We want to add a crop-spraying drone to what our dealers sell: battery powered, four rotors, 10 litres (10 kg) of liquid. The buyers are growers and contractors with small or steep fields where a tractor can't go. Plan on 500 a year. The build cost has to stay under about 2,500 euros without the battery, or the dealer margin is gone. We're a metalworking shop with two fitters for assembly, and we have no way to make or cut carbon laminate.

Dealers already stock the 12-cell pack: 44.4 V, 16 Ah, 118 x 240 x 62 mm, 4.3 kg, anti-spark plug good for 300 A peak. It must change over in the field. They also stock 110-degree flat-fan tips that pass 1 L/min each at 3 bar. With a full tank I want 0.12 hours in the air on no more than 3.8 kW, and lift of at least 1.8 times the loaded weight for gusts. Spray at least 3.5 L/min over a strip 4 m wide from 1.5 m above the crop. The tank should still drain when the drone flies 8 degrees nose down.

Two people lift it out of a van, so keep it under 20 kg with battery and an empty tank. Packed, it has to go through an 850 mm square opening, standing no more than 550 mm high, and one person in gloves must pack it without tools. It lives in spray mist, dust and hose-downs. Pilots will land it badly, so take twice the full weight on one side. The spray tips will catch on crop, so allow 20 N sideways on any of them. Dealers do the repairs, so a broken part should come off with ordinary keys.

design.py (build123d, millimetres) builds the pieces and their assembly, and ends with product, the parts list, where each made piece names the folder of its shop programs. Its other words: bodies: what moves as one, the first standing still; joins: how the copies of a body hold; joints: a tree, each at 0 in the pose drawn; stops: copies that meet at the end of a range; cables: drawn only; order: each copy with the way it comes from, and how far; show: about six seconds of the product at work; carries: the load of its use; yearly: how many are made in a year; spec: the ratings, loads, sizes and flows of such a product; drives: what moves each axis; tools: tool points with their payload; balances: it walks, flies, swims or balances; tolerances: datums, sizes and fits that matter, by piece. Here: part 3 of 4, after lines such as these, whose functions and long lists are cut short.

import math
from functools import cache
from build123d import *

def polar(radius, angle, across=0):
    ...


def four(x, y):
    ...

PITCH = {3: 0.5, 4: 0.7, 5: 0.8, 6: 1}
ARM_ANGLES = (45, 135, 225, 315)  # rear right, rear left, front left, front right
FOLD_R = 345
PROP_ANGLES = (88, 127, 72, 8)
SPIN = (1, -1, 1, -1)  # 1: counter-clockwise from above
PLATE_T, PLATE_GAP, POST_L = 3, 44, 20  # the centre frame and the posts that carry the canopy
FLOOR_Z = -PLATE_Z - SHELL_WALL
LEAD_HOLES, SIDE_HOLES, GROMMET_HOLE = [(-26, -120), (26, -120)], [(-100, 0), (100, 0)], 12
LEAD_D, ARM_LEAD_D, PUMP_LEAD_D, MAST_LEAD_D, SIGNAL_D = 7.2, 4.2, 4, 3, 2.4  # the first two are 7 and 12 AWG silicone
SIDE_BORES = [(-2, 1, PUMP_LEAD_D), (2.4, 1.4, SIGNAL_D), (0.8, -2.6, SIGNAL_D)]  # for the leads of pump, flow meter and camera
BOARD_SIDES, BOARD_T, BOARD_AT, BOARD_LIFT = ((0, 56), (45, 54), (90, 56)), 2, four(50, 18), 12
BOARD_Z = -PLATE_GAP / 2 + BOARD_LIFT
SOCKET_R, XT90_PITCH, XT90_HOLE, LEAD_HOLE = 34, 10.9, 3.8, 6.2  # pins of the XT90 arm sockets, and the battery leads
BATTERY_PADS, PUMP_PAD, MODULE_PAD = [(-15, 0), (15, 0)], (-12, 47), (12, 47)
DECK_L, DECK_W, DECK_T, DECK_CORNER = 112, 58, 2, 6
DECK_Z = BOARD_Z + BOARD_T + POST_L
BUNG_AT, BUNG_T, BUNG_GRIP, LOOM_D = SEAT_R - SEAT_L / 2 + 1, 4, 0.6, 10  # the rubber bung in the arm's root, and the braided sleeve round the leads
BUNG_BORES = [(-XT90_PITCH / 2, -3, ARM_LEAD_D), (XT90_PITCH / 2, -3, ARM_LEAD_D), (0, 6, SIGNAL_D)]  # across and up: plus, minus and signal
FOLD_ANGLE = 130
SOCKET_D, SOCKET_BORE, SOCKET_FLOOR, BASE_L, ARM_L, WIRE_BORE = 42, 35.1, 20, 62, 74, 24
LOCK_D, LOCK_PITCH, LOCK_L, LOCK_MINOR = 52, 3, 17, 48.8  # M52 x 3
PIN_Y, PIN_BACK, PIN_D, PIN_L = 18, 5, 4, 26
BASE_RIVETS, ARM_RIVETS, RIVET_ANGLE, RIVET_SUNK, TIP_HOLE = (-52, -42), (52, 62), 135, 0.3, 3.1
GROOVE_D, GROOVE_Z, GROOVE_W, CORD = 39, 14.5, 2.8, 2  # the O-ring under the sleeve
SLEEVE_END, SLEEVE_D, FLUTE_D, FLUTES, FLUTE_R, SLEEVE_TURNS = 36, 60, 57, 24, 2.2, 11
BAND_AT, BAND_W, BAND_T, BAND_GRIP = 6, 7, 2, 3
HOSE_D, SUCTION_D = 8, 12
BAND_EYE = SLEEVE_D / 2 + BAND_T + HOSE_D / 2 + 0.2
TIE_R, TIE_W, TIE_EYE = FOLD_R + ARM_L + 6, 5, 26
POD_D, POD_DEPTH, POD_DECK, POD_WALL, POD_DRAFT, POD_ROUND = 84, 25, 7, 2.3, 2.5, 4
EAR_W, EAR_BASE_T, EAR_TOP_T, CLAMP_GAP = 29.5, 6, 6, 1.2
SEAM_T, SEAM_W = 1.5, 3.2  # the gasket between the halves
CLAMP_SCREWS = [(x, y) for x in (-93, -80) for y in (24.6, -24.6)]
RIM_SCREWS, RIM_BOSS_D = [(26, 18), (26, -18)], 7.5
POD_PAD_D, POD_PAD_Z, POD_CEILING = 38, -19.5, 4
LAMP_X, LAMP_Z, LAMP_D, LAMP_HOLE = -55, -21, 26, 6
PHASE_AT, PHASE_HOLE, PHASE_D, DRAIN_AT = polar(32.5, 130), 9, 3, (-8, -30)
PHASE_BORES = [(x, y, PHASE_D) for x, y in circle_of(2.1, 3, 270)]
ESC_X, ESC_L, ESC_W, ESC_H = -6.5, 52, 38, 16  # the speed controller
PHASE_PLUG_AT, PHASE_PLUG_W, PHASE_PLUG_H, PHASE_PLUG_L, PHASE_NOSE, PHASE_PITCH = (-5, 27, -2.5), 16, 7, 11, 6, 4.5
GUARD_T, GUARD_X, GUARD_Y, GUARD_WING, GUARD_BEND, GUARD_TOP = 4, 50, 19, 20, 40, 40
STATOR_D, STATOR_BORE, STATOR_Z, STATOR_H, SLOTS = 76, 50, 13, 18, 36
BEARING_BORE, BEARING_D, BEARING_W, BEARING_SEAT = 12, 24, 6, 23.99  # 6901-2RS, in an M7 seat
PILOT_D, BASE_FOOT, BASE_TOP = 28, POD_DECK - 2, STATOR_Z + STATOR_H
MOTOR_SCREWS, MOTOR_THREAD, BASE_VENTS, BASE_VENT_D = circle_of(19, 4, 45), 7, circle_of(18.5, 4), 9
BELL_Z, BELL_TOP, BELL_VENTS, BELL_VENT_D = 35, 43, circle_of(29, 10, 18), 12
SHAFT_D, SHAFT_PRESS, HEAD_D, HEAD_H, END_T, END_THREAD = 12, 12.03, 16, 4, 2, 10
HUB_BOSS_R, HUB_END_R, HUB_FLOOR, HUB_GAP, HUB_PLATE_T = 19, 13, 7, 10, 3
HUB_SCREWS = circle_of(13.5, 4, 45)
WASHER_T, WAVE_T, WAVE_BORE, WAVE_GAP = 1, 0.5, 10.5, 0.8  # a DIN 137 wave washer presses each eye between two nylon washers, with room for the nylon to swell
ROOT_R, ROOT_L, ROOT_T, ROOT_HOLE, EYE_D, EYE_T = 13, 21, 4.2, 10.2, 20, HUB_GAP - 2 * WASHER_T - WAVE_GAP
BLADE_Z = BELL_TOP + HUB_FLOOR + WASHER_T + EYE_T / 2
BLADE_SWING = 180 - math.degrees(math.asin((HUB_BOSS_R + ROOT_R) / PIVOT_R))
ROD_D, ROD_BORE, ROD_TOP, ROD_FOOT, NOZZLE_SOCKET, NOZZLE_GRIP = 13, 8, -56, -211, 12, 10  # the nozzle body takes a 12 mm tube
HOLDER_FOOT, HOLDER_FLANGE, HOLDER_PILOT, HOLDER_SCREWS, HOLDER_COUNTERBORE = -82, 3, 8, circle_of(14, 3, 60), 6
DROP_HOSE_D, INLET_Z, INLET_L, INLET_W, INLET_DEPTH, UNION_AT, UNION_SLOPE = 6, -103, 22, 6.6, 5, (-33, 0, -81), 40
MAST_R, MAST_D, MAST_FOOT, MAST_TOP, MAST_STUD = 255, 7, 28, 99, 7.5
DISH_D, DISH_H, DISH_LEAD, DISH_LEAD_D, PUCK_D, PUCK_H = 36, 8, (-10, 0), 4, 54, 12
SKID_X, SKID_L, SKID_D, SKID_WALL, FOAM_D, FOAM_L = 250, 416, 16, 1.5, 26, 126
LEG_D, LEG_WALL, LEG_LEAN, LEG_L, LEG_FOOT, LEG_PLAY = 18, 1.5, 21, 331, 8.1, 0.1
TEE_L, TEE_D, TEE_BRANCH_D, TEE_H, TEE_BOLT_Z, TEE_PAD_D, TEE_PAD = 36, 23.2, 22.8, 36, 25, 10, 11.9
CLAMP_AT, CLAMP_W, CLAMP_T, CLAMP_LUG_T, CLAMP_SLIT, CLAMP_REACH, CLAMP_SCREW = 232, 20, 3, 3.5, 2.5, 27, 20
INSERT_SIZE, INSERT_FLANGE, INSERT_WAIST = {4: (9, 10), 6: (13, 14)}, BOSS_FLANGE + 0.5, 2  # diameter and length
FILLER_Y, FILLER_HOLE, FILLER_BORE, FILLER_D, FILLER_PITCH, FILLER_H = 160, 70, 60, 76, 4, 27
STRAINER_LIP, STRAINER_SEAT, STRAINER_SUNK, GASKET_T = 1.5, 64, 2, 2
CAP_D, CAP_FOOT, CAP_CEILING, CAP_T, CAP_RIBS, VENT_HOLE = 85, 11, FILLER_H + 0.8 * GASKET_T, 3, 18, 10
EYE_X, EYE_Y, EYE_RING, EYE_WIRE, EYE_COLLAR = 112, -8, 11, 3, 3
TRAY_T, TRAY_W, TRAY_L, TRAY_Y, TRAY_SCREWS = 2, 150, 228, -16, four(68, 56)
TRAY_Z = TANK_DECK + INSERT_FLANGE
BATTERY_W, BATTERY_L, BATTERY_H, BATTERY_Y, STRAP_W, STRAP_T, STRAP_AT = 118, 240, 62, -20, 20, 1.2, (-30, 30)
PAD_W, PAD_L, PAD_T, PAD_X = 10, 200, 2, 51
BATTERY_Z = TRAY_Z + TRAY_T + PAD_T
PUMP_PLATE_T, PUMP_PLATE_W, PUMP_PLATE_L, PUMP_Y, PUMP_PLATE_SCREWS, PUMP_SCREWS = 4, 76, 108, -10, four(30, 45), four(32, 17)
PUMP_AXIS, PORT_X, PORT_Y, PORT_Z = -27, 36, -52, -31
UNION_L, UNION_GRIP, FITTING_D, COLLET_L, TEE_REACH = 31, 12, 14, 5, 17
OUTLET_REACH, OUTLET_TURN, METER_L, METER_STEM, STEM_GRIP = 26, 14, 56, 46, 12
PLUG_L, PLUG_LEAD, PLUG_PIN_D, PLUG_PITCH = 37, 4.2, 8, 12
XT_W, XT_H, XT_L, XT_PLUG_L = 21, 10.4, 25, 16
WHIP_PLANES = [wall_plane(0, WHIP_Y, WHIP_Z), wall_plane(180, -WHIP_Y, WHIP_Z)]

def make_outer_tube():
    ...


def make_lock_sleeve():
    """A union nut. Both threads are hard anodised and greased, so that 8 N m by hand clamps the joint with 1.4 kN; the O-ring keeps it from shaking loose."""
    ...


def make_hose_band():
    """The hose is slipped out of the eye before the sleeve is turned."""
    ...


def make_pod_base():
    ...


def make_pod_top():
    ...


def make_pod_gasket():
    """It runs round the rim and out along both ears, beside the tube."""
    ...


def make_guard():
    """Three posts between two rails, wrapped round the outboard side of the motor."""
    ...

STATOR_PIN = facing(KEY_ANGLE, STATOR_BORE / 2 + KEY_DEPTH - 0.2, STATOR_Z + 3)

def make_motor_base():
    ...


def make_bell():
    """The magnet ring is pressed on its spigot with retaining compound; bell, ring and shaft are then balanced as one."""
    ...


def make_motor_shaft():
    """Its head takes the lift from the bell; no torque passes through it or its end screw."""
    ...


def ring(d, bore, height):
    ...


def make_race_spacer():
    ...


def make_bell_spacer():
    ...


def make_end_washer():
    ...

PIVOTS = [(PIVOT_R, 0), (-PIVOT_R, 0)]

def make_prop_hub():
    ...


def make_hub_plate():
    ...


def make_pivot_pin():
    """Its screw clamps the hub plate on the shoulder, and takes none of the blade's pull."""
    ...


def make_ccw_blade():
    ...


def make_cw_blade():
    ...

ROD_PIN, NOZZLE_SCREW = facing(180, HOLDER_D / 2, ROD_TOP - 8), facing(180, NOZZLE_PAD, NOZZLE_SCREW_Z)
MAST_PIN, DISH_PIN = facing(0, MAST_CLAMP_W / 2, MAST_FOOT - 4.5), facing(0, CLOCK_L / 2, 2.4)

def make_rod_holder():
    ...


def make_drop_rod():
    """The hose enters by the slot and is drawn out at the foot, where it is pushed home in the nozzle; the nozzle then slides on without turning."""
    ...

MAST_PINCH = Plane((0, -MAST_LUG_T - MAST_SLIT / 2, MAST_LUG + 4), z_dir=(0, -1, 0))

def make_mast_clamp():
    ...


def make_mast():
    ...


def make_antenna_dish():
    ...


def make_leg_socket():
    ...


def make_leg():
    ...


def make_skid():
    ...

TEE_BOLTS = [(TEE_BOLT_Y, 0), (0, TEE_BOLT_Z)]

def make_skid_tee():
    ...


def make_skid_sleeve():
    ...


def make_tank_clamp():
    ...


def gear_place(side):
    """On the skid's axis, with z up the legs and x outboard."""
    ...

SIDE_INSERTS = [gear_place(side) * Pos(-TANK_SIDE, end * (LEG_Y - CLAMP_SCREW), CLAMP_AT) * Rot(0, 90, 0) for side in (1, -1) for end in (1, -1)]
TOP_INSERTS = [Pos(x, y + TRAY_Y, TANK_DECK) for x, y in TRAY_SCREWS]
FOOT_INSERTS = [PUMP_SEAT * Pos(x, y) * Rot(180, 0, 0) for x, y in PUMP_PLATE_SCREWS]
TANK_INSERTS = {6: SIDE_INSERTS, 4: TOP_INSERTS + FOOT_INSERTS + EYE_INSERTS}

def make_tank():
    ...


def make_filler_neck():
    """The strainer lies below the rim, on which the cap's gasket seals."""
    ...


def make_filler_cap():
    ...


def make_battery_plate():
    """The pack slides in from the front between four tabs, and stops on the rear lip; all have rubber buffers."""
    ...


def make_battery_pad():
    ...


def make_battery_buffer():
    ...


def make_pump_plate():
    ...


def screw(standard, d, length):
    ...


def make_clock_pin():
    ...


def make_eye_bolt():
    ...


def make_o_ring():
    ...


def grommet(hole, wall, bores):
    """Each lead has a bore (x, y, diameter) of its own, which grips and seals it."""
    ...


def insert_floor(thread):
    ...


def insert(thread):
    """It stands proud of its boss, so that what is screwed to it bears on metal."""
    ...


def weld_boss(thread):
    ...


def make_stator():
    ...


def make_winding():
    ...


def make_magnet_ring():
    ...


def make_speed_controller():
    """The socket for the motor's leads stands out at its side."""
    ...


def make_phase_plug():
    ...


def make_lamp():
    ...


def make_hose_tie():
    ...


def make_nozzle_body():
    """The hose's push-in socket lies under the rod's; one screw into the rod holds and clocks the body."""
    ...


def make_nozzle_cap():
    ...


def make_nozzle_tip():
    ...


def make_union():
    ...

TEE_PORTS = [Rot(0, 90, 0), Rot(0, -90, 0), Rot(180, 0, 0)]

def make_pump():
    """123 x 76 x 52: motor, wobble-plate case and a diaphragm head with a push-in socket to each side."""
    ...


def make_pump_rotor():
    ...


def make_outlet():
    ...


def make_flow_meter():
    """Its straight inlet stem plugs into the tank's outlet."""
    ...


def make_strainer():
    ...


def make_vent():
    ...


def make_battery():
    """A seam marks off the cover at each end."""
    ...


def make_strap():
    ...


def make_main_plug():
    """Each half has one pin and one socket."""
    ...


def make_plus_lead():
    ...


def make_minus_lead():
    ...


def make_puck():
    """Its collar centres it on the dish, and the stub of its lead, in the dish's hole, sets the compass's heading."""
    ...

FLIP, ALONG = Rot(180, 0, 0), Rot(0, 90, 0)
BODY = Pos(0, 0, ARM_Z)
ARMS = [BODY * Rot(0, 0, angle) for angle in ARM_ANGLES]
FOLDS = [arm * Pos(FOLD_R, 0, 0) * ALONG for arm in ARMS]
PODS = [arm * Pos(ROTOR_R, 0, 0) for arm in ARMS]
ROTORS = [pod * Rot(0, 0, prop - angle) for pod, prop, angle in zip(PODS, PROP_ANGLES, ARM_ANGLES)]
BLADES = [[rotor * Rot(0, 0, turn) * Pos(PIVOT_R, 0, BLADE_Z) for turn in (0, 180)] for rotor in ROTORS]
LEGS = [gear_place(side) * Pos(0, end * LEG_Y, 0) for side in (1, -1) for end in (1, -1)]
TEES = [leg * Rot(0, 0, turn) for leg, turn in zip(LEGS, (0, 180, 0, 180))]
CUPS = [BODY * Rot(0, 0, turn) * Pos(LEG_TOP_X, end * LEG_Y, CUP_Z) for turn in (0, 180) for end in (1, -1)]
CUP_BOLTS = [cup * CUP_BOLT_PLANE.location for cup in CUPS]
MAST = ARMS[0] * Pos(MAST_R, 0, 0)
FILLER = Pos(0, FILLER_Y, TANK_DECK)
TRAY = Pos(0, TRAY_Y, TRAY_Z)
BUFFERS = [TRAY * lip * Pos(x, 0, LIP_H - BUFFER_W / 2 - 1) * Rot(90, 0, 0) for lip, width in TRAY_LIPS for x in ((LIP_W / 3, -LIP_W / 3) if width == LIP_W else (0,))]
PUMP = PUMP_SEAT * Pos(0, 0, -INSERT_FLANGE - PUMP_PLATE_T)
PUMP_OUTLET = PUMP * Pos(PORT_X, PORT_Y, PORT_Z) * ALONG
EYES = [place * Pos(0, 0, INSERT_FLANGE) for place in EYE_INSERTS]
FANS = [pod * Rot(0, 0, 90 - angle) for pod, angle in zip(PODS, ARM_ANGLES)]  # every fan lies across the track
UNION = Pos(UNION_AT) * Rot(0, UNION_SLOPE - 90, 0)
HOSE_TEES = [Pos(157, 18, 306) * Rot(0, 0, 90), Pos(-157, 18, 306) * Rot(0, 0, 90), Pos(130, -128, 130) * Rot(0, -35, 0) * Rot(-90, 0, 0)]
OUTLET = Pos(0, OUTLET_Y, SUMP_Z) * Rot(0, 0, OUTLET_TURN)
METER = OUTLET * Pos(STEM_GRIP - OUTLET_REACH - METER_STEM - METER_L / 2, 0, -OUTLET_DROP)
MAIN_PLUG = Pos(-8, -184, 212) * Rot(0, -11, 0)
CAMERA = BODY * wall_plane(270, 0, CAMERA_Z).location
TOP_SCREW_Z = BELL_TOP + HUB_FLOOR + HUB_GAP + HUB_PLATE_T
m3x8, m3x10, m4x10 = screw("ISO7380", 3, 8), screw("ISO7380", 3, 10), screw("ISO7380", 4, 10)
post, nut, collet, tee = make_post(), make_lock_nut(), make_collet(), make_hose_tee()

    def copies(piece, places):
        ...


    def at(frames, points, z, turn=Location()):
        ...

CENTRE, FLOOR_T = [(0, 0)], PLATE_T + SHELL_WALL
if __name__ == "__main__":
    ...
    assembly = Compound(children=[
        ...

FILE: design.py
        *copies(make_o_ring(), at(FOLDS, CENTRE, GROOVE_Z)),  # Sleeve ring
        *copies(make_lock_sleeve(), FOLDS),  # Lock sleeve
        *copies(make_hose_band(), at(FOLDS, CENTRE, BAND_AT)),  # Hose band
        *copies(make_outer_tube(), at(FOLDS, CENTRE, SOCKET_FLOOR)),  # Outer tube
        *copies(make_hose_tie(), at(ARMS, [(TIE_R, 0)], 0, ALONG)),  # Hose tie
        *copies(make_pod_base(), PODS),  # Pod base
        *copies(make_pod_top(), PODS),  # Pod top
        *copies(make_pod_gasket(), at(PODS, CENTRE, (CLAMP_GAP - SEAM_T) / 2)),  # Pod gasket
        *copies(screw("ISO7380", 4, 12), at(PODS, CLAMP_SCREWS, EAR_TOP_T)),  # Clamp screw
        *copies(grommet(PHASE_HOLE, POD_DECK - POD_CEILING, PHASE_BORES), at(PODS, [PHASE_AT], POD_CEILING)),  # Pod grommet
        *copies(make_guard(), PODS),  # Guard
        *copies(screw("ISO4762", 3, 35), at(PODS, RIM_SCREWS, -POD_DEPTH - GUARD_T, FLIP)),  # Rim screw
        *copies(make_speed_controller(), PODS),  # Speed controller
        *copies(make_phase_plug(), PODS),  # Phase plug
        *copies(make_lamp(), at(PODS, [(LAMP_X, 0)], LAMP_Z)),  # Lamp
        *copies(make_motor_base(), PODS),  # Motor base
        *copies(m4x10, at(PODS, MOTOR_SCREWS, POD_CEILING, FLIP)),  # Motor screw
        *copies(make_stator(), PODS),  # Stator
        *copies(make_winding(), PODS),  # Winding
        *copies(ring(BEARING_D, 16.2, BEARING_W), at(PODS, CENTRE, BASE_FOOT) + at(PODS, CENTRE, BASE_TOP - BEARING_W)),  # Bearing outer ring
        *copies(ring(15.8, BEARING_BORE, BEARING_W), at(ROTORS, CENTRE, BASE_FOOT) + at(ROTORS, CENTRE, BASE_TOP - BEARING_W)),  # Bearing inner ring
        *copies(make_race_spacer(), at(ROTORS, CENTRE, BASE_FOOT + BEARING_W)),  # Race spacer
        *copies(make_motor_shaft(), ROTORS),  # Motor shaft
        *copies(make_end_washer(), at(ROTORS, CENTRE, BASE_FOOT, FLIP)),  # End washer
        *copies(screw("ISO7380", 5, 10), at(ROTORS, CENTRE, BASE_FOOT - END_T, FLIP)),  # End screw
        *copies(make_bell_spacer(), at(ROTORS, CENTRE, BASE_TOP)),  # Bell spacer
        *copies(make_bell(), ROTORS),  # Bell
        *copies(make_magnet_ring(), ROTORS),  # Magnet ring
        *copies(make_prop_hub(), at(ROTORS, CENTRE, BELL_TOP)),  # Prop hub
        *copies(make_hub_plate(), at(ROTORS, CENTRE, TOP_SCREW_Z - HUB_PLATE_T)),  # Hub plate
        *copies(screw("ISO7380", 4, 30), at(ROTORS, HUB_SCREWS, TOP_SCREW_Z)),  # Hub screw
        *copies(make_pivot_pin(), at(ROTORS, PIVOTS, BELL_TOP)),  # Pivot pin
        *copies(screw("ISO7380", 5, 8), at(ROTORS, PIVOTS, TOP_SCREW_Z)),  # Pivot screw
        *copies(ring(EYE_D, ROOT_HOLE, WASHER_T), at(ROTORS, PIVOTS, BELL_TOP + HUB_FLOOR) + at(ROTORS, PIVOTS, BLADE_Z + EYE_T / 2)),  # Blade washer
        *copies(ring(EYE_D, WAVE_BORE, WAVE_T), at(ROTORS, PIVOTS, BLADE_Z + EYE_T / 2 + WASHER_T)),  # Wave washer
        *copies(make_ccw_blade(), BLADES[0] + BLADES[2]),  # CCW blade
        *copies(make_cw_blade(), BLADES[1] + BLADES[3]),  # CW blade
        *copies(make_rod_holder(), PODS),  # Rod holder
        *copies(screw("ISO4762", 3, 8), at(PODS, HOLDER_SCREWS, -POD_DEPTH - HOLDER_FLANGE, FLIP)),  # Holder screw
        *copies(make_drop_rod(), PODS),  # Drop rod
        *copies(make_union(), [pod * UNION for pod in PODS]),  # Union
        *copies(make_nozzle_body(), PODS),  # Nozzle body
        *copies(screw("ISO7380", 3, 5), [pod * NOZZLE_SCREW for pod in PODS]),  # Nozzle screw
        *copies(make_nozzle_tip(), FANS),  # Nozzle tip
        *copies(make_nozzle_cap(), FANS),  # Nozzle cap
        *copies(make_clock_pin(), [*[pod * pin for pod in PODS for pin in (STATOR_PIN, ROD_PIN)], MAST * MAST_PIN, MAST * Pos(0, 0, MAST_TOP) * DISH_PIN]),  # Clock pin
        MAST * make_mast_clamp(),  # Mast clamp-1
        MAST * MAST_PINCH.location * m3x10,  # Mast screw-1
        MAST * make_mast(),  # Mast-1
        MAST * Pos(0, 0, MAST_TOP) * make_antenna_dish(),  # Antenna dish-1
        MAST * Pos(0, 0, MAST_TOP + DISH_H) * make_puck(),  # Satellite antenna-1
        *copies(make_leg_socket(), CUPS),  # Leg socket
        *copies(screw("ISO10642", 4, 25), CUP_BOLTS),  # Leg screw
        *copies(make_leg(), at(LEGS, CENTRE, LEG_FOOT)),  # Leg
        *copies(make_skid_tee(), TEES),  # Skid tee

        *copies(screw("ISO7380", 4, 30), [place * Pos(TEE_PAD, y, z) * ALONG for place in TEES for y, z in TEE_BOLTS]),  # Tee bolt
        *copies(nut, [place * Pos(-TEE_PAD, y, z) * Rot(0, -90, 0) for place in TEES for y, z in TEE_BOLTS]),  # Tee nut
        *copies(make_skid(), [gear_place(1), gear_place(-1)]),  # Skid
        *copies(make_skid_sleeve(), [gear_place(side) * Rot(-90 * end, 0, 0) * Pos(0, 0, SKID_L / 2 - FOAM_L) for side in (1, -1) for end in (1, -1)]),  # Skid sleeve
        *copies(make_tank_clamp(), [leg * Pos(0, 0, CLAMP_AT) * Rot(turn, 0, 0) for leg, turn in zip(LEGS, (180, 0, 180, 0))]),  # Tank clamp
        *copies(screw("ISO7380", 6, 16), at(SIDE_INSERTS, CENTRE, INSERT_FLANGE + 2 * CLAMP_LUG_T + CLAMP_SLIT)),  # Tank screw
        Pos(0, 0, 0) * make_tank(),  # Tank-1
        *copies(weld_boss(6), SIDE_INSERTS),  # Large boss
        *copies(weld_boss(4), TANK_INSERTS[4]),  # Small boss
        *copies(insert(6), SIDE_INSERTS),  # Large insert
        *copies(insert(4), TANK_INSERTS[4]),  # Small insert
        *copies(make_eye_bolt(), EYES),  # Eye bolt
        FILLER * make_filler_neck(),  # Filler neck-1
        FILLER * Pos(0, 0, FILLER_H - STRAINER_SUNK) * make_strainer(),  # Strainer-1
        FILLER * Pos(0, 0, CAP_CEILING - GASKET_T) * ring(FILLER_D, STRAINER_SEAT, GASKET_T),  # Cap gasket-1
        FILLER * make_filler_cap(),  # Filler cap-1
        FILLER * Pos(0, 0, CAP_CEILING + CAP_T) * make_vent(),  # Vent-1
        TRAY * make_battery_plate(),  # Battery plate-1
        *copies(m4x10, at(TOP_INSERTS, CENTRE, INSERT_FLANGE + TRAY_T) + at(FOOT_INSERTS, CENTRE, INSERT_FLANGE + PUMP_PLATE_T)),  # Insert screw
        *copies(make_battery_pad(), [Pos(x, TRAY_Y, TRAY_Z + TRAY_T) * Rot(0, 0, 90) for x in (PAD_X, -PAD_X)]),  # Battery pad
        *copies(make_battery_buffer(), BUFFERS),  # Battery buffer
        Pos(0, BATTERY_Y, BATTERY_Z) * make_battery(),  # Battery-1
        *copies(make_strap(), [Pos(0, TRAY_Y + y, TRAY_Z) for y in STRAP_AT]),  # Battery strap
        Pos(0, 0, 0) * make_plus_lead(),  # Plus lead-1
        Pos(0, 0, 0) * make_minus_lead(),  # Minus lead-1
        MAIN_PLUG * Rot(0, 180, 0) * make_main_plug(),  # Battery plug-1
        MAIN_PLUG * make_main_plug(),  # Main plug-1
        PUMP * make_pump_plate(),  # Pump plate-1
        PUMP * make_pump(),  # Pump-1
        PUMP * Pos(0, 0, PUMP_AXIS) * Rot(-90, 0, 0) * make_pump_rotor(),  # Pump rotor-1
        *copies(screw("ISO7380", 4, 8), at([PUMP], PUMP_SCREWS, -4, FLIP)),  # Pump screw
        OUTLET * make_outlet(),  # Outlet-1
        METER * make_flow_meter(),  # Flow meter-1
        *copies(tee, HOSE_TEES),  # Hose tee
        *copies(collet, [pod * UNION * Pos(0, 0, UNION_L) for pod in PODS] + [place * port * Pos(0, 0, TEE_REACH) for place in HOSE_TEES for port in TEE_PORTS] + [PUMP_OUTLET]),  # Collet
    ])


# ---- Product
ARM_NAMES = ("rear right", "rear left", "front left", "front right")
UP, DOWN, X, NX, Y, NY = (0, 0, 1), (0, 0, -1), (1, 0, 0), (-1, 0, 0), (0, 1, 0), (0, -1, 0)


def point(place, x=0, y=0, z=0):
    return [round(v, 3) for v in (place * Pos(x, y, z)).position]


def way(place, x, y, z):
    return [round(v, 5) for v in (place * Pos(x, y, z)).position - place.position]


def named(piece, *numbers):
    return [f"{piece}-{n}" for n in numbers]


def share(piece, k, count, skip=0):
    """The copies of a piece that belong to arm, leg or fitting k."""
    return named(piece, *range(skip + k * count + 1, skip + (k + 1) * count + 1))


def each(k, *pieces):
    return [f"{piece}-{k + 1}" for piece in pieces]


def blades_of(k):
    return share("CCW blade" if SPIN[k] > 0 else "CW blade", k // 2, 2)


def made(name, material, finish, **more):
    return name, {"folder": name.lower().replace(" ", "_"), "material": material, "finish": finish, **more}


def bought(name, what, finish=None, material=None, grams=None, **more):
    given = {"bought": what, "finish": finish, "material": material, "grams": grams, **more}
    return name, {key: value for key, value in given.items() if value}


def thread(male, d, start, end, pitch=None):
    return {"male": male, "d": d, "pitch": pitch or PITCH[d], "from": [0, 0, start], "to": [0, 0, end]}


ALU, STRONG, PROFILE, SHEET, DIE, NYLON, LAMINATE = "aluminium 6061-T6", "aluminium 7075-T6", "aluminium 6063-T6", "aluminium 5052-H32", "aluminium A380", "PA6-GF30", "phenolic laminate"
BLACK, POWDER, PLASTIC, BLUE, STEEL = "#1c1c20 anodised", "#1c1c20 paint", "#18181a plastic", "#189ff0 plastic", "stainless steel"
MOTOR = "frameless brushless outrunner motor 7618, 36 slots, 42 poles, 120 rpm/V, 44.4 V 70 A"
NOZZLE = "flat-fan nozzle 110-025 with 6 mm push-in inlet, anti-drip valve, strainer and a bayonet cap that indexes by 45 degrees"
PACK = "lithium polymer battery pack 12S 44.4 V 16 Ah 20 C with protection board, thermistor, leads and QS8-S plug"
BOSS = "closed spin-weld tank boss, HDPE, with a knurled blind stainless M{} insert moulded in"
PUMP_UNIT = "brushless diaphragm pump with motor and controller, 44.4 V 60 W, 5 L/min, IP67, push-in ports 12 and 8 mm"
pieces = dict([
    made("Canopy", "ASA", BLUE), made("Lower shell", "ASA", BLUE),
    made("Bottom plate", ALU, BLACK), made("Top plate", ALU, BLACK), made("Deck", LAMINATE, PLASTIC),
    made("Power board", "FR4", "green plastic"), made("Lower seat", PROFILE, BLACK), made("Upper seat", PROFILE, BLACK), made("Spacer", ALU, "#b01828 anodised"),
    made("Root seal", "rubber EPDM", "black rubber"), made("Tube bung", "rubber EPDM", "black rubber"), made("Inner tube", ALU, "#2c2c32 anodised"), made("Outer tube", ALU, "#2c2c32 anodised"),
    made("Hinge base", ALU, BLACK, threads=[thread(True, LOCK_D, -LOCK_L, 0, LOCK_PITCH)]), made("Hinge arm", ALU, BLACK),
    made("Lock sleeve", ALU, BLACK, threads=[thread(False, LOCK_D, -LOCK_L, 2, LOCK_PITCH)]), made("Hose band", "silicone", "#f0a050 plastic"),
    made("Pod base", DIE, POWDER), made("Pod top", DIE, POWDER), made("Pod gasket", "rubber EPDM", "black rubber"), made("Guard", SHEET, BLACK),
    made("Motor base", ALU, BLACK), made("Bell", ALU, BLACK), made("Motor shaft", "stainless steel 420", STEEL),
    made("Race spacer", ALU, "aluminium"), made("Bell spacer", ALU, "aluminium"), made("End washer", "stainless steel 303", STEEL), made("Pivot pin", "stainless steel 303", STEEL),
    made("Prop hub", ALU, BLACK), made("Hub plate", ALU, BLACK), made("CCW blade", NYLON, "#3c3e48 plastic"), made("CW blade", NYLON, "#3c3e48 plastic"),
    made("Rod holder", ALU, BLACK), made("Drop rod", ALU, BLACK), made("Mast clamp", ALU, BLACK), made("Mast", STRONG, BLACK), made("Antenna dish", ALU, BLACK),
    made("Leg socket", DIE, POWDER), made("Leg", ALU, BLACK), made("Skid", ALU, BLACK), made("Skid tee", NYLON, PLASTIC),
    made("Skid sleeve", "foam", "#6a6b72 plastic"), made("Tank clamp", PROFILE, BLACK),
    made("Tank", "HDPE", "#f0eef2 plastic"),
    made("Filler neck", "HDPE", "#f0eef2 plastic", threads=[thread(True, FILLER_D, FILLER_H, CAP_FOOT, FILLER_PITCH)]),
    made("Filler cap", "PP", PLASTIC, threads=[thread(False, FILLER_D, CAP_FOOT, FILLER_H, FILLER_PITCH)]),
    made("Battery plate", SHEET, BLACK), made("Battery pad", "rubber EPDM", "black rubber"), made("Battery buffer", "rubber EPDM", "black rubber"), made("Pump plate", SHEET, BLACK),
    *[bought(name, what, STEEL) for name, what in (
        ("Floor screw", "ISO7380 M3x10"), ("Plate screw", "ISO7380 M3x8"), ("Canopy screw", "ISO7380 M3x8"), ("Deck screw", "ISO7380 M3x8"),
        ("Seat bolt", "ISO4762 M5x35"), ("Seat screw", "ISO7380 M4x12"), ("Gear bolt", "ISO4762 M4x20"), ("Socket screw", "ISO4762 M3x16"), ("Socket washer", "ISO7089 M3"),
        ("Clock screw", "ISO4762 M3x6"), ("Clamp screw", "ISO7380 M4x12"), ("Rim screw", "ISO4762 M3x35"),
        ("Motor screw", "ISO7380 M4x10"), ("End screw", "ISO7380 M5x10"), ("Hub screw", "ISO7380 M4x30"), ("Pivot screw", "ISO7380 M5x8"), ("Holder screw", "ISO4762 M3x8"),
        ("Mast screw", "ISO7380 M3x10"), ("Leg screw", "ISO10642 M4x25"), ("Tee bolt", "ISO7380 M4x30"), ("Tee nut", "ISO10511 M4"), ("Tank screw", "ISO7380 M6x16"),
        ("Insert screw", "ISO7380 M4x10"), ("Pump screw", "ISO7380 M4x8"), ("Nozzle screw", "ISO7380 M3x5"), ("Toe nut", "ISO10511 M4"), ("Wave washer", "DIN137 M10"),
        ("Bearing outer ring", "BEARING 6901"), ("Bearing inner ring", "BEARING 6901"))],
    bought("Blade washer", "nylon thrust washer 10.2 x 20 x 1, thickness +-0.03", PLASTIC, "PA6", 0.3),
    bought("Fold washer", "self-adhesive polyurethane washer 4.2 x 9 x 1.5, 90 Shore A", "black rubber", "TPU", 0.1),
    bought("Clock pin", "slotted spring pin 2 x 8, ISO 8752", STEEL, "stainless spring steel 301", 0.1),
    bought("Tube rivet", "countersunk closed-end blind rivet 3.2 x 9.5", "#3a3c40 anodised", "aluminium", 0.3, set=True),
    bought("Eye bolt", "eye bolt M4 x 8", "blackened steel", "stainless steel 304", 5, threads=[thread(True, 4, 0, -8)]),
    *[bought(name, "self-adhesive closed-cell foam tape 3 x 2", "black rubber", "foam", 0.2) for name in ("Side tape", "End tape")],
    bought("Post", "hexagon standoff M3 x 20, male and female", "brass", "brass", 4, threads=[thread(True, 3, 0, -8), thread(False, 3, POST_L, POST_L - 8)]),
    bought("Standoff", "hexagon standoff M3 x 12, female", "brass", "brass", 2, threads=[thread(False, 3, 0, BOARD_LIFT)]),
    bought("Lead grommet", "strain-relief grommet for a 12 mm hole, gripping a 7.2 mm lead", "black rubber", "TPE", 1),
    bought("Side grommet", "split sealing grommet for a 12 mm hole and three leads", "black rubber", "rubber EPDM", 1),
    bought("Mast grommet", "split sealing grommet for a 12 mm hole and a 3 mm lead", "black rubber", "rubber EPDM", 1),
    bought("Pod grommet", "split sealing grommet for a 9 mm hole and three 3 mm leads", "black rubber", "rubber EPDM", 0.3),
    bought("Hinge pin", "hardened stainless dowel pin 4 m6 x 26, ISO 8734", STEEL, "stainless steel 420", 2.5), bought("Sleeve ring", "ORING 39x2", "black rubber", "rubber EPDM"),
    bought("Arm socket", "XT90PW board socket 30 A, 90 A peak", "#f0c010 plastic", "PA6", 9), bought("Arm plug", "XT90 cable plug 40 A, 90 A peak", "#f0c010 plastic", "PA6", 8),
    bought("Flight controller", "agricultural flight controller 5 V with inertial sensors and barometer", "#3a3c40 paint", "aluminium", 60),
    bought("Power module", "power module, 44.4 V to 5 V 3 A and 12 V 1 A, with voltage sense", "#3a3c40 paint", "aluminium", 35),
    bought("Receiver", "2.4 GHz control and video receiver 12 V", PLASTIC, "ABS", 25),
    bought("Camera", "pilot's camera 12 V, IP67", PLASTIC, "ABS", 22),
    bought("Whip antenna", "hinged 2.4 GHz whip antenna with SMA bulkhead socket", PLASTIC, "ABS", 16, threads=[thread(True, 6.35, 0, -7, 0.706)]),
    bought("Antenna nut", "SMA nut 1/4-36", "brass", "brass", 0.4, threads=[thread(False, 6.35, 0, 2, 0.706)]),
    bought("Satellite antenna", "GNSS antenna with compass 5 V", "white plastic", "ABS", 42),
    bought("Hose tie", "cable tie 5 mm with hose loop", PLASTIC, "PA6", 1, flexible=True),
    bought("Speed controller", "potted brushless speed controller 52.2 V 80 A", "#30343a paint", "aluminium", 85),
    bought("Phase plug", "keyed three-pole motor plug 40 A, 80 A peak", "#f0c010 plastic", "PA6", 4),
    bought("Lamp", "green LED navigation lamp 5 V 1 W", "#20f0a0 plastic", "PC", 6),
    bought("Stator", MOTOR, "#6a6e74 paint", "steel", 160), bought("Winding", MOTOR, "copper", "copper", 170), bought("Magnet ring", MOTOR, POWDER, "steel", 140),
    bought("Union", "push-in reducer 8 to 6 mm", PLASTIC, "acetal (POM)", 5), bought("Hose tee", "push-in tee 8 mm", PLASTIC, "acetal (POM)", 8),
    bought("Collet", "push-in collet 8 mm", "#2860d0 plastic", "acetal (POM)", 1),
    bought("Nozzle body", NOZZLE, PLASTIC, "acetal (POM)", 26),
    bought("Nozzle tip", NOZZLE, "#10a888 plastic", "acetal (POM)", 1), bought("Nozzle cap", NOZZLE, "#10a888 plastic", "acetal (POM)", 5),
    bought("Large boss", BOSS.format(6), "#f0eef2 plastic", "HDPE", 4), bought("Small boss", BOSS.format(4), "#f0eef2 plastic", "HDPE", 2),
    bought("Large insert", BOSS.format(6), STEEL, "stainless steel 304", 11, threads=[thread(False, 6, INSERT_FLANGE, insert_floor(6))]),
    bought("Small insert", BOSS.format(4), STEEL, "stainless steel 304", 4, threads=[thread(False, 4, INSERT_FLANGE, insert_floor(4))]),
    bought("Strainer", "filler strainer basket 59 mm", "white plastic", "PP", 14), bought("Cap gasket", "flat gasket 64 x 76 x 2", "black rubber", "rubber EPDM", 4),
    bought("Vent", "barbed rubber tank breather valve for a 10 mm hole", "black rubber", "rubber EPDM", 3), bought("Outlet", "spin-weld tank elbow with 12 mm push-in socket", PLASTIC, "HDPE", 9),
    bought("Battery", PACK, "#20242c plastic", None, 4300), bought("Battery plug", PACK, "#26262c plastic", "PA6", 30),
    bought("Plus lead", PACK, "#d83028 plastic", "copper", 22), bought("Minus lead", PACK, "black rubber", "copper", 22),
    bought("Battery strap", "hook-and-loop strap 20 x 450", "black fabric", "fabric", 10, flexible=True),
    bought("Main plug", "QS8-S anti-spark connector 110 A, 300 A peak, sleeved", "#26262c plastic", "PA6", 30),
    bought("Pump", PUMP_UNIT, PLASTIC, "PA6", 300), bought("Pump rotor", PUMP_UNIT, STEEL, "steel", 100),
    bought("Flow meter", "turbine flow meter 5 V, 0.3 to 6 L/min", PLASTIC, "acetal (POM)", 35),
])

bodies = {"frame": ["Bottom plate-1"], "pump rotor": ["Pump rotor-1"], "filler cap": ["Filler cap-1", "Cap gasket-1", "Vent-1"]}
joints, stops, drives = [], [], []
TAPES = share("Side tape", 0, 2) + share("End tape", 0, 2)
BOSSES = [(each(k, f"{size} boss", f"{size} insert"), place) for size, d in (("Large", 6), ("Small", 4)) for k, place in enumerate(TANK_INSERTS[d])]
# Every screw that runs in metal goes in with thread locker. The hose tees and unions hang on their hoses.
joins = [
    ["Main plug-1", "Battery plug-1", "press"], ["Flow meter-1", "Outlet-1", "press"],
    *[[f"Arm plug-{n}", f"Arm socket-{n}", "press"] for n in range(1, 5)], *[[f"Collet-{n}", f"Union-{n}", "press"] for n in range(1, 5)],
    *[[collet, f"Hose tee-{k + 1}", "press"] for k in range(3) for collet in share("Collet", k, 3, 4)], ["Collet-14", "Pump-1", "press"],
    *[[f"Phase plug-{n}", f"Speed controller-{n}", "press"] for n in range(1, 5)],
    ["Cap gasket-1", "Filler cap-1", "press"],
    ["Camera-1", "Canopy-1", "glue"], ["Satellite antenna-1", "Antenna dish-1", "glue"], *[[tape, "Lower shell-1", "glue"] for tape in TAPES],
    *[[unit, "Deck-1", "glue"] for unit in ("Flight controller-1", "Power module-1", "Receiver-1")], *[[pad, "Battery plate-1", "glue"] for pad in share("Battery pad", 0, 2) + share("Battery buffer", 0, 6)],
    *[[strap, "Battery-1", "tie"] for strap in share("Battery strap", 0, 2)],
    ["Mast clamp-1", "Inner tube-1", "clamp"], ["Mast-1", "Mast clamp-1", "glue"], ["Antenna dish-1", "Mast-1", "glue"], ["Clock pin-9", "Mast clamp-1", "press"], ["Clock pin-10", "Antenna dish-1", "press"],
    ["Filler neck-1", "Tank-1", "weld"], ["Outlet-1", "Tank-1", "weld"], *[[boss, "Tank-1", "weld"] for (boss, _), _ in BOSSES],
    ["Side grommet-1", "Lower shell-1", "snap"], *[[f"Pod grommet-{n}", f"Pod top-{n}", "snap"] for n in range(1, 5)], ["Vent-1", "Filler cap-1", "snap"], ["Strainer-1", "Filler neck-1", "rests"],
    *[[lead, end, "solder"] for lead in ("Plus lead-1", "Minus lead-1") for end in ("Battery-1", "Battery plug-1")],
]
for k, name in enumerate(ARM_NAMES):
    n, radial = k + 1, way(ARMS[k], 1, 0, 0)
    arm, rotor, sleeve = f"{name} arm", f"{name} rotor", f"{name} sleeve"
    bodies[arm] = [*each(k, "Hinge arm", "Sleeve ring", "Outer tube", "Hose tie", "Pod grommet", "Pod base", "Pod top", "Pod gasket", "Guard", "Speed controller", "Lamp", "Motor base", "Stator", "Winding", "Rod holder",
                         "Drop rod", "Union", "Collet", "Nozzle body", "Nozzle screw", "Nozzle tip", "Nozzle cap", "Phase plug"), *share("Tube rivet", k, 4)[2:], *share("Clamp screw", k, 4),
                   *share("Rim screw", k, 2), *share("Motor screw", k, 4), *share("Holder screw", k, 3), *named("Bearing outer ring", n, n + 4), *share("Fold washer", k, 2), *share("Clock pin", k, 2)]
    bodies[sleeve] = each(k, "Lock sleeve", "Hose band")
    bodies[rotor] = [*each(k, "Bell", "Magnet ring", "Motor shaft", "Race spacer", "Bell spacer", "End washer", "End screw", "Prop hub", "Hub plate"), *named("Bearing inner ring", n, n + 4),
                     *share("Hub screw", k, 4), *share("Pivot pin", k, 2), *share("Pivot screw", k, 2), *share("Wave washer", k, 2), *share("Blade washer", k, 2), *share("Blade washer", k, 2, 8)]
    joins += [[f"{a}-{n}", f"{b}-{n}", how] for a, b, how in (
        ("Lower seat", "Inner tube", "clamp"), ("Upper seat", "Inner tube", "clamp"), ("Root seal", "Inner tube", "press"), ("Hinge base", "Inner tube", "glue"),
        ("Hinge pin", "Hinge base", "press"), ("Hinge arm", "Outer tube", "glue"), ("Hose band", "Lock sleeve", "press"), ("Hose tie", "Outer tube", "tie"),
        ("Pod base", "Outer tube", "clamp"), ("Pod top", "Outer tube", "clamp"), ("Speed controller", "Pod base", "glue"), ("Lamp", "Pod base", "glue"),
        ("Stator", "Motor base", "glue"), ("Bearing outer ring", "Motor base", "press"), ("Motor shaft", "Bell", "press"), ("Magnet ring", "Bell", "press"),
        ("Drop rod", "Rod holder", "glue"), ("Tank clamp", "Leg", "clamp"), ("Tube bung", "Inner tube", "press"))]
    joins += [*[[f"Bearing inner ring-{i}", f"Motor shaft-{n}", "press"] for i in (n, n + 4)], [f"Bearing outer ring-{n + 4}", f"Motor base-{n}", "press"],
              [f"Arm socket-{n}", "Power board-1", "solder"], [f"Skid sleeve-{n}", f"Skid-{k // 2 + 1}", "press"],
              *[[pin, seat, "press"] for pin, seat in zip(share("Clock pin", k, 2), each(k, "Motor base", "Rod holder"))],
              *[[rivet, f"{tube} tube-{n}", "stake"] for rivet, tube in zip(share("Tube rivet", k, 4), ("Inner", "Inner", "Outer", "Outer"))],
              *[[pin, f"Prop hub-{n}", "press"] for pin in share("Pivot pin", k, 2)], *[[washer, f"Hinge arm-{n}", "glue"] for washer in share("Fold washer", k, 2)]]
    # Stowed, the hub lies across the arm and both blades point at the hinge.
    across = (ARM_ANGLES[k] + 90 - PROP_ANGLES[k] + 180) % 360 - 180
    stowed = {rotor: across, f"{name} blade 1": 90, f"{name} blade 2": -90}
    joints += [
        # The sleeve locks the arm straight. Unlocked or folded, it stays where it is put by the drag of the two washers, about 2 N m or 5 N at the pod.
        {"name": f"{name} fold", "type": "hinge", "on": "frame", "moves": arm, "at": point(ARMS[k], FOLD_R - PIN_BACK, PIN_Y), "axis": UP, "range": [0, FOLD_ANGLE],
         "after": {sleeve: 360 * SLEEVE_TURNS, **stowed}, "holds_by": [share("Fold washer", k, 2)[0], f"Hinge base-{n}"]},
        {"name": sleeve, "type": "screw", "on": arm, "moves": sleeve, "at": point(FOLDS[k]), "axis": radial, "pitch": LOCK_PITCH, "range": [0, 360 * SLEEVE_TURNS], "comes_out": True},
        {"name": rotor, "type": "hinge", "on": arm, "moves": rotor, "at": point(PODS[k], 0, 0, BASE_TOP), "axis": [0, 0, SPIN[k]]}]
    stowed[rotor] *= SPIN[k]
    joints[-3]["after"].update(stowed)
    stops += [{"joint": f"{name} fold", "at": end, "between": each(k, "Hinge arm", "Hinge base")} for end in (0, FOLD_ANGLE)]
    # Full tank: 69 N at 3070 rpm and 2.5 N m. Full thrust: 150 N at 4500 rpm and 5.3 N m, 2.2 times the loaded weight.
    drives.append({"joint": rotor, "by": each(k, "Stator", "Magnet ring"), "rated": 3, "peak": 5.5, "speed": 4500 * 6, "brake": False})
    for i, blade in enumerate(blades_of(k)):
        pivot = f"{name} blade {i + 1}"
        bodies[pivot] = [blade]
        joints.append({"name": pivot, "type": "hinge", "on": rotor, "moves": pivot, "at": point(BLADES[k][i]), "axis": UP, "range": [-round(BLADE_SWING, 1), round(BLADE_SWING, 1)],
                       "holds_by": [share("Blade washer", k, 2, 8)[i], blade]})
joints += [{"name": "pump", "type": "hinge", "on": "frame", "moves": "pump rotor", "at": point(PUMP, 0, 0, PUMP_AXIS), "axis": way(PUMP, 0, 1, 0)},
           {"name": "filler cap", "type": "screw", "on": "frame", "moves": "filler cap", "at": point(FILLER), "axis": UP, "pitch": FILLER_PITCH, "range": [0, 5 * 360], "comes_out": True}]
drives.append({"joint": "pump", "by": ["Pump-1", "Pump rotor-1"], "rated": 0.13, "peak": 0.25, "speed": 3500 * 6, "brake": False})


def put(what, start=None, travel=40, **more):
    return {"put": [what] if isinstance(what, str) else what, **({"from": list(start), "travel": travel} if start else {}), **more}


def group(name, *steps):
    return {"group": name, "steps": list(steps)}


def arm_steps(k):
    n, out, back = k + 1, way(ARMS[k], 1, 0, 0), way(ARMS[k], -1, 0, 0)
    slant, (stator_pin, rod_pin), washers = way(FOLDS[k], *polar(1, RIVET_ANGLE), 0), share("Clock pin", k, 2), share("Fold washer", k, 2)
    return [
        group(f"bell {n}", put(f"Bell-{n}"), put(f"Motor shaft-{n}", UP, 50), put(f"Magnet ring-{n}", DOWN), put(f"Bell spacer-{n}", DOWN)),
        group(f"motor {n}", put(f"Motor base-{n}"), put([f"Bearing outer ring-{n + 4}", f"Bearing inner ring-{n + 4}"], UP), put(f"Race spacer-{n}", DOWN),
              put(each(k, "Bearing outer ring", "Bearing inner ring"), DOWN), put(stator_pin, way(PODS[k] * STATOR_PIN, 0, 0, 1)), put(each(k, "Stator", "Winding"), UP),
              put(f"@bell {n}", UP, 50), put(f"End washer-{n}", DOWN), put(f"End screw-{n}", DOWN)),
        group(f"pod top {n}", put(f"Pod top-{n}"), put(f"Pod grommet-{n}", UP), put(f"@motor {n}", UP), put(share("Motor screw", k, 4), DOWN)),
        group(f"pod base {n}", put(f"Pod base-{n}"), put(f"Speed controller-{n}", UP), put(f"Lamp-{n}", DOWN), put(f"Pod gasket-{n}", UP)),
        group(f"tongue {n}", put(f"Hinge arm-{n}"), put(washers[0], DOWN), put(washers[1], UP)),
        group(f"arm {n}", put(f"Hinge base-{n}"), put(f"Inner tube-{n}", back, 60), put(f"@tongue {n}", out), put(f"Hinge pin-{n}", UP, 50), put(f"Sleeve ring-{n}", out, 70), put(f"Outer tube-{n}", out, 70),
              put(share("Tube rivet", k, 4), slant, 20), put(f"Lock sleeve-{n}", out, 330), put(f"Hose band-{n}", out, 310), put(f"Hose tie-{n}", in_place="tied"),
              *([put("Mast clamp-1", back, 180), put("Mast screw-1", way(MAST, 0, -1, 0))] if k == 0 else []), put(f"Root seal-{n}", back, 60), put(f"Tube bung-{n}", back),
              put(f"@pod base {n}", DOWN), put(f"Phase plug-{n}", path=[way(ARMS[k], PHASE_NOSE + 1, 0, 0), [0, 0, 40]]), put(f"@pod top {n}", UP), put(share("Clamp screw", k, 4), UP),
              put(f"Guard-{n}", out), put(share("Rim screw", k, 2), DOWN, 50)),
        group(f"rod {n}", put(f"Rod holder-{n}"), put(f"Drop rod-{n}", DOWN), put(rod_pin, back)),
        group(f"union {n}", put(f"Union-{n}"), put(f"Collet-{n}", way(PODS[k] * UNION, 0, 0, 1))),
        group(f"propeller {n}", put(f"Prop hub-{n}"), put(share("Pivot pin", k, 2), DOWN), put(share("Blade washer", k, 2), UP), put(blades_of(k), UP), put(share("Blade washer", k, 2, 8), UP),
              put(share("Wave washer", k, 2), UP), put(f"Hub plate-{n}", UP), put(share("Pivot screw", k, 2), UP))]


def gear_steps(s):
    steps = [put(f"Skid-{s + 1}")]
    for k in (2 * s, 2 * s + 1):
        n, end, rise = k + 1, way(TEES[k], 0, 1, 0), way(LEGS[k], 0, 0, 1)
        steps += [put(f"Skid tee-{n}", end, 180), put(f"Leg-{n}", rise, 50), put(share("Tee bolt", k, 2), way(TEES[k], 1, 0, 0), 50), put(share("Tee nut", k, 2), way(TEES[k], -1, 0, 0)),
                  put(f"Skid sleeve-{n}", end, 140), put(f"Tank clamp-{n}", rise, 130), put(f"Leg socket-{n}", rise, 60), put(f"Leg screw-{n}", way(CUP_BOLTS[k], 0, 0, 1))]
    return group(f"gear {s + 1}", *steps)


UNDER_PUMP = way(PUMP, *DOWN)
order = [
    *[step for k in range(4) for step in arm_steps(k)], gear_steps(0), gear_steps(1),
    *[group(f"tee {k + 1}", put(f"Hose tee-{k + 1}"), *[put(collet, way(HOSE_TEES[k] * port, 0, 0, 1), 15) for collet, port in zip(share("Collet", k, 3, 4), TEE_PORTS)]) for k in range(3)],
    group("board", put("Power board-1"), put(share("Arm socket", 0, 4), UP)),
    group("deck", put("Deck-1"), put(["Flight controller-1", "Power module-1", "Receiver-1"], UP)),
    group("cap", put("Filler cap-1"), put("Cap gasket-1", DOWN), put("Vent-1", UP)),
    group("canopy", put("Canopy-1"), put("Camera-1", way(CAMERA, 0, 0, 1)),
          *[put(f"{piece}-{k + 1}", tuple(plane.z_dir * side), 20) for k, plane in enumerate(WHIP_PLANES) for piece, side in (("Whip antenna", 1), ("Antenna nut", -1))]),
    group("tank", put("Tank-1"), *[put(unit, way(place, *UP), 20) for unit, place in BOSSES], put("Filler neck-1", UP), put("Outlet-1", DOWN),
          put("Strainer-1", UP, 80), put("@cap", UP), put("Battery plate-1", UP), *[put(f"Battery buffer-{k + 1}", way(place, *UP), 15) for k, place in enumerate(BUFFERS)],
          put(share("Insert screw", 0, 4) + share("Battery pad", 0, 2) + share("Eye bolt", 0, 2), UP), put("Pump plate-1", UNDER_PUMP), put(share("Insert screw", 1, 4), UNDER_PUMP),
          put(["Pump-1", "Pump rotor-1"], UNDER_PUMP), put(share("Pump screw", 0, 4), UNDER_PUMP, 70), put("Collet-14", X)),
    put("Bottom plate-1"), put("Lower shell-1", DOWN), put(share("Spacer", 0, 8) + share("Standoff", 0, 4), UP, 60), put(share("Floor screw", 0, 8), DOWN),
    *[put(tape, side) for tape, side in zip(TAPES, (X, NX, Y, NY))],
    put([*share("Lead grommet", 0, 2), "Side grommet-1", "Mast grommet-1"], UP), put(share("Lower seat", 0, 4), UP), put(share("Seat screw", 0, 8), DOWN), put("@gear 1", DOWN), put("@gear 2", DOWN),
    put(share("Gear bolt", 0, 12) + share("Socket washer", 0, 4), DOWN), put(share("Socket screw", 0, 4), DOWN), put(share("Toe nut", 0, 4), UP), put("@board", UP), put(share("Post", 1, 4), UP),
    *[step for k in range(4) for step in (put(f"@arm {k + 1}", UP, 100), put(f"Upper seat-{k + 1}", UP), put(f"Arm plug-{k + 1}", way(ARMS[k], 1, 0, 0), 14))],
    put(share("Seat bolt", 0, 8) + share("Clock screw", 0, 4), UP, 60), put("Top plate-1", UP), put(share("Seat screw", 0, 16, 8), UP),
    put(share("Plate screw", 0, 4) + share("Post", 0, 4), UP), put("@deck", UP), put(share("Deck screw", 0, 4), UP),
    put("@tank", (0, 1, 0), 400), *[put(f"Tank screw-{k + 1}", way(place, 0, 0, 1)) for k, place in enumerate(SIDE_INSERTS)],
    *[step for k in range(4) for step in (put(f"@rod {k + 1}", DOWN), put(share("Holder screw", k, 3), DOWN, 70), put(each(k, "Nozzle body", "Nozzle tip", "Nozzle cap"), DOWN),
                                          put(f"Nozzle screw-{k + 1}", way(ARMS[k], *NX)), put(f"@union {k + 1}", DOWN))],
    put("Flow meter-1", way(METER, -1, 0, 0)), put("@tee 1", (1, 0, 0)), put("@tee 2", (-1, 0, 0)), put("@tee 3", (1, 0, 0)),
    put("Mast-1", UP), put("Antenna dish-1", UP), put(named("Clock pin", 9, 10), way(MAST, *X), 20), put("Satellite antenna-1", UP),
    put("@canopy", UP, 180), put(share("Canopy screw", 0, 4), UP),
    *[step for k in range(4) for step in (put(f"@propeller {k + 1}", UP), put(share("Hub screw", k, 4), UP))],
    put(["Battery-1", "Plus lead-1", "Minus lead-1", "Battery plug-1"], (0, -1, 0), 280), put(share("Battery strap", 0, 2), in_place="threaded"), put("Main plug-1", way(MAIN_PLUG, 1, 0, 0)),
]


def cable(d, finish, *stations):
    """Stations are (body, point) or (body, point, direction); without a direction the cable heads from the station before to the one after."""
    points = [Vector(*station[1]) for station in stations]
    through = []
    for i, (body, spot, *heading) in enumerate(stations):
        before, after = points[max(i - 1, 0)], points[min(i + 1, len(points) - 1)]
        along = Vector(*heading[0]) if heading else (points[i] - before).normalized() + (after - points[i]).normalized()
        through.append([body, list(spot), [round(v, 4) for v in along.normalized()]])
    return {"d": d, "finish": finish, "through": through}


def via(*points, body="frame", place=Location()):
    return [(body, point(place, *p[:3]), *([way(place, *p[3])] if len(p) > 3 else [])) for p in points]


def port(k, n, sense):
    """A hose is pushed in past the collet."""
    return via(*[(0, 0, z, (0, 0, sense)) for z in (5, TEE_REACH + COLLET_L)[::sense]], place=HOSE_TEES[k] * TEE_PORTS[n])


def loom(k, across=0, up=0):
    """Two loose turns in the inner tube give the slack for the fold. The leads lie in one braided sleeve, which guards them there and slides back as the arm opens."""
    pitch, radii = 88, (4, 8, 10.5, 10.5, 10.5, 10.5, 10.5, 8, 4)
    turns = [(128 + pitch * i / 4, *polar(r, 90 * i), (pitch / (2 * math.pi), *polar(r, 90 * i + 90))) for i, r in enumerate(radii)]
    return [*via(*[(x, y + across, z + up, heading) for x, y, z, heading in turns], (FOLD_R - 15, across, up, X), place=ARMS[k]),
            *via(*[(FOLD_R + x, across, up, X) for x in (21, ARM_L)], place=ARMS[k], body=f"{ARM_NAMES[k]} arm")]


def through_floor(hole, sense, bore=(0, 0)):
    return via(*[(hole[0] + bore[0], hole[1] + bore[1], z, (0, 0, sense)) for z in (FLOOR_Z - 1, 1 - PLATE_GAP / 2)[::sense]], place=BODY)


# Supply: 44.4 V from the battery, 85 A in the hover with a full tank and 280 A for seconds at full thrust, through the QS8-S plug (110 A, 300 A peak) and 7 AWG leads
#   to the varnished power board, whose pads and planes are laid out for the 280 A.
#   The pack has its own protection; the motors' circuit has no fuse, since one that blew would drop the drone. Pulling the plug cuts all drives.
#   Each motor: speed controller in its pod, fed by an XT90 plug and two 12 AWG leads (21 A, 70 A peak); three thin-wall 12 AWG phase leads (31 A, 70 A peak)
#   with a keyed plug and a loop of slack, so that the pod's top lifts off; its lamp hangs on the controller's 5 V.
#   Power module: 44.4 V through a 2 A fuse; gives 5 V 3 A to the flight controller, and through it to the satellite antenna and flow meter, and 12 V 1 A to receiver and camera.
#   Signals: one lead from the flight controller to each speed controller; camera and both whips on the receiver. When the link is lost, the pump stops and the drone returns and lands.
# Spray, through soft polyurethane tube: tank, outlet, flow meter, pump, three tees, four unions and nozzles; 2.3 to 4 L/min at 1 to 3 bar, and from 1.4 L/min with 110-015 tips.
RED, DARK, HOSE = "#d83028 plastic", "black rubber", "#e6e8dc plastic"
BOARD_TOP, MODULE_Z, PLUG_END, ESC_END = BOARD_Z + BOARD_T, DECK_Z + DECK_T + 7, SOCKET_R + XT_L + XT_PLUG_L, ESC_X - ESC_L / 2
cables = []
for k, name in enumerate(ARM_NAMES):
    inner, outer, pod = {"place": ARMS[k]}, {"place": ARMS[k], "body": f"{name} arm"}, {"place": PODS[k], "body": f"{name} arm"}
    union, (sx, sy) = {"place": PODS[k] * UNION, "body": f"{name} arm"}, four(1, 1)[k]
    plus, minus, signal = [via(*[(x, across, up, X) for x in (BUNG_AT, BUNG_AT + BUNG_T)], **inner) for across, up, _ in BUNG_BORES]
    for side, finish, bung in ((-1, RED, plus), (1, DARK, minus)):
        cables.append(cable(ARM_LEAD_D, finish, *via((PLUG_END, XT90_PITCH / 2 * side, BOARD_TOP + XT_H / 2, X), **inner), *bung, *loom(k, 2.2 * side, -1),
                            *via((-110, 6 * side, -7, X), (ESC_END, 6 * side, -10.5, X), **pod)))
    cables.append(cable(SIGNAL_D, "#b8b8b8 plastic", *via((12 * sx, 27 * sy, MODULE_Z, (0, sy, 0)), place=BODY), *via((66, 0, 18), **inner), *signal, *loom(k, 0, 2),
                        *via((-110, 0, -3, X), (ESC_END, 0, -8.5, X), **pod)))
    cables.append(cable(LOOM_D, "black fabric", *loom(k)))
    for (u, v, _), pole in zip(PHASE_BORES, (-1, 0, 1)):
        x, y, (face, lane, high) = PHASE_AT[0] + u, PHASE_AT[1] + v, Vector(PHASE_PLUG_AT) + Vector(0, pole * PHASE_PITCH, 0)
        back, bend = face + PHASE_PLUG_L, 3 * PHASE_D
        cables.append(cable(PHASE_D, DARK, *via((x, y, STATOR_Z - 2.5, DOWN), (x, y, high - bend + 2, DOWN), (x + bend + 2, (y + lane) / 2, high - 2 * bend, X), (back, lane, high - 2 * bend, X),
                                                (back + bend, lane, high - bend, UP), (back, lane, high, NX), **pod)))
    cables.append(cable(1.4, RED, *via((LAMP_X, 0, LAMP_Z + 4, UP), (LAMP_X + 6, 0, -11, X), (ESC_END, 0, -12, X), **pod)))
    cables.append(cable(HOSE_D, HOSE, *port(int(sx < 0), int(sy < 0), 1), *via((162 * sx, 92 * sy, 311)), *via((245, 0, -43), (FOLD_R + BAND_AT, 0, -BAND_EYE, X), **inner),
                        *via((TIE_R, 0, -TIE_EYE, X), (500, 0, -24), (570, 0, -29), **outer), *via((0, 0, UNION_L + COLLET_L, DOWN), (0, 0, UNION_L - UNION_GRIP, DOWN), **union)))
    cables.append(cable(DROP_HOSE_D, HOSE, *via((0, 0, UNION_GRIP, DOWN), (0, 0, 0, DOWN), **union),
                        *via((-7, 0, INLET_Z + 1, (0.74, 0, -0.67)), (0, 0, INLET_Z - 15, DOWN), (0, 0, ROD_FOOT + 2 - UNION_GRIP, DOWN), **pod)))
cables += [
    cable(LEAD_D, RED, *via((*BATTERY_PADS[0], BOARD_TOP, (0, -0.6, 0.8)), (-15, -30, 7, NY), (-22, -94, 9, NY), (*LEAD_HOLES[0], -16, DOWN), (*LEAD_HOLES[0], FLOOR_Z, DOWN), place=BODY),
          *via((-23, -143, 317, (0.35, -0.9, -0.15)), (-4, -163, 307), (24, -174, 286), (54, -182, 250)),
          *via((PLUG_L, 0, PLUG_LEAD, NX), place=MAIN_PLUG)),
    cable(LEAD_D, DARK, *via((*BATTERY_PADS[1], BOARD_TOP, (0, -0.6, 0.8)), (15, -30, 7, NY), (22, -94, 9, NY), (*LEAD_HOLES[1], -16, DOWN), (*LEAD_HOLES[1], FLOOR_Z, DOWN), place=BODY),
          *via((29, -143, 317, (0.3, -0.9, -0.15)), (44, -164, 305), (58, -175, 284), (64, -182, 246)),
          *via((PLUG_L, 0, -PLUG_LEAD, NX), place=MAIN_PLUG)),
    cable(3, RED, *via((*MODULE_PAD, BOARD_TOP, UP), (22, 48, 14), (34, 22, MODULE_Z, NY), place=BODY)),
    *[cable(SIGNAL_D, DARK, *via((34 * s, -22, MODULE_Z, NY), (20 * s, -40, MODULE_Z + 4), (4 * s, -27, MODULE_Z + 4, Y), place=BODY)) for s in (1, -1)],

    cable(2, DARK, *via((0, 0, -7, DOWN), place=BODY * WHIP_PLANES[0].location), *via((40, -16, 37), (-12, -10, 37), (-30, -8, DECK_Z + DECK_T + 13, (-0.7, 0, -0.7)), place=BODY)),
    cable(2, DARK, *via((0, 0, -7, DOWN), place=BODY * WHIP_PLANES[1].location), *via((-80, -18, 31), (-44.5, -14, MODULE_Z, X), place=BODY)),
    cable(PUMP_LEAD_D, DARK, *via((*PUMP_PAD, BOARD_TOP, UP), (-30, 52, 12), (-72, 32, 12), (-98, 6, -1), place=BODY), *through_floor(SIDE_HOLES[0], -1, SIDE_BORES[0]),
          *via((-106, -22, 308), (-120, -84, 266), (-138, -104, 222), (-134, -108, 184), (-96, -108, 126), (-58, -50, 97), (-48, -2, 82)), *via((-22, 32, PUMP_AXIS, X), place=PUMP)),
    cable(SIGNAL_D, DARK, *via((-4, 27, MODULE_Z + 4, Y), (-26, 42, 22), (-70, 36, 18), (-95, 5, -6), place=BODY), *through_floor(SIDE_HOLES[0], -1, SIDE_BORES[1]),
          *via((-106, 30, 306), (-116, 96, 280), (-146, 140, 250), (-157, 143, 200), (-130, 108, 152), (-98, 72, 120)), *via((0, 0, 13, DOWN), place=METER)),
    cable(SIGNAL_D, DARK, *via((-12.5, 0, 7, NX), place=CAMERA), *via((-44, -143, 359), (-70, -139, 340), (-76, -124, 324), (-76, -80, 318), (-86, -24, 318)),
          *through_floor(SIDE_HOLES[0], 1, SIDE_BORES[2]), *via((-94, -3, 4), (-44.5, -2, MODULE_Z, X), place=BODY)),
    cable(MAST_LEAD_D, DARK, *via((*DISH_LEAD, MAST_TOP + DISH_H - 4, DOWN), (-6, -2, 76), (-8, -6, 40), (-12, -20, 10), (-30, -19, -14), (-80, -8, -30), place=MAST),
          *via((98, 96, 317), (86, 36, 316)), *through_floor(SIDE_HOLES[1], 1), *via((90, 10, 6), (56, 38, 22), (20, 44, 25), (4, 27, MODULE_Z + 4, NY), place=BODY)),
    cable(SUCTION_D, HOSE, *via((STEM_GRIP - METER_L / 2, 0, 0, NX), (-METER_L / 2, 0, 0, NX), place=METER),
          *via((-152, -8, 80, NY), (-100, -67, 78, X)), *via(*[(x - PORT_X, PORT_Y, PORT_Z, X) for x in (0, STEM_GRIP)], place=PUMP)),
    cable(HOSE_D, HOSE, *via(*[(0, 0, z, UP) for z in (-UNION_GRIP, COLLET_L)], place=PUMP_OUTLET), *via((78, -92, 88)), *port(2, 1, -1)),
    cable(HOSE_D, HOSE, *port(2, 0, 1), *via((168, -104, 170), (163, -62, 187), (170, -14, 208), (163, 14, 248)), *port(0, 2, -1)),
    cable(HOSE_D, HOSE, *port(2, 2, 1), *via((96, -182, 134, NX), (0, -178, 132), (-70, -164, 138), (-138, -122, 176), (-183, -86, 206), (-190, -36, 218), (-170, 10, 244)), *port(1, 2, -1)),
    # An elastic cord from eye to eye, over the battery
    cable(4, "black fabric", *via((0, 0, EYE_COLLAR + EYE_RING / 2, (-1, 0, 0.2)), place=EYES[0]),
          *via(*[(side * (BATTERY_W / 2 + x), EYE_Y, BATTERY_Z + BATTERY_H + z, heading) for side, x, z, heading in ((1, 4, -1, (-1, 0, 0.9)), (1, -8, 2.5, NX), (-1, -8, 2.5, NX), (-1, 4, -1, (-1, 0, -0.9)))]),
          *via((0, 0, EYE_COLLAR + EYE_RING / 2, (-1, 0, -0.2)), place=EYES[1])),
]


def held(datums, band, *faces):
    """The first datum and these plane faces each keep their place within the band."""
    return {"general": "ISO 2768-mK", "datums": datums, "features": [{"at": face, "place": band} for face in (datums[0], *faces)]}
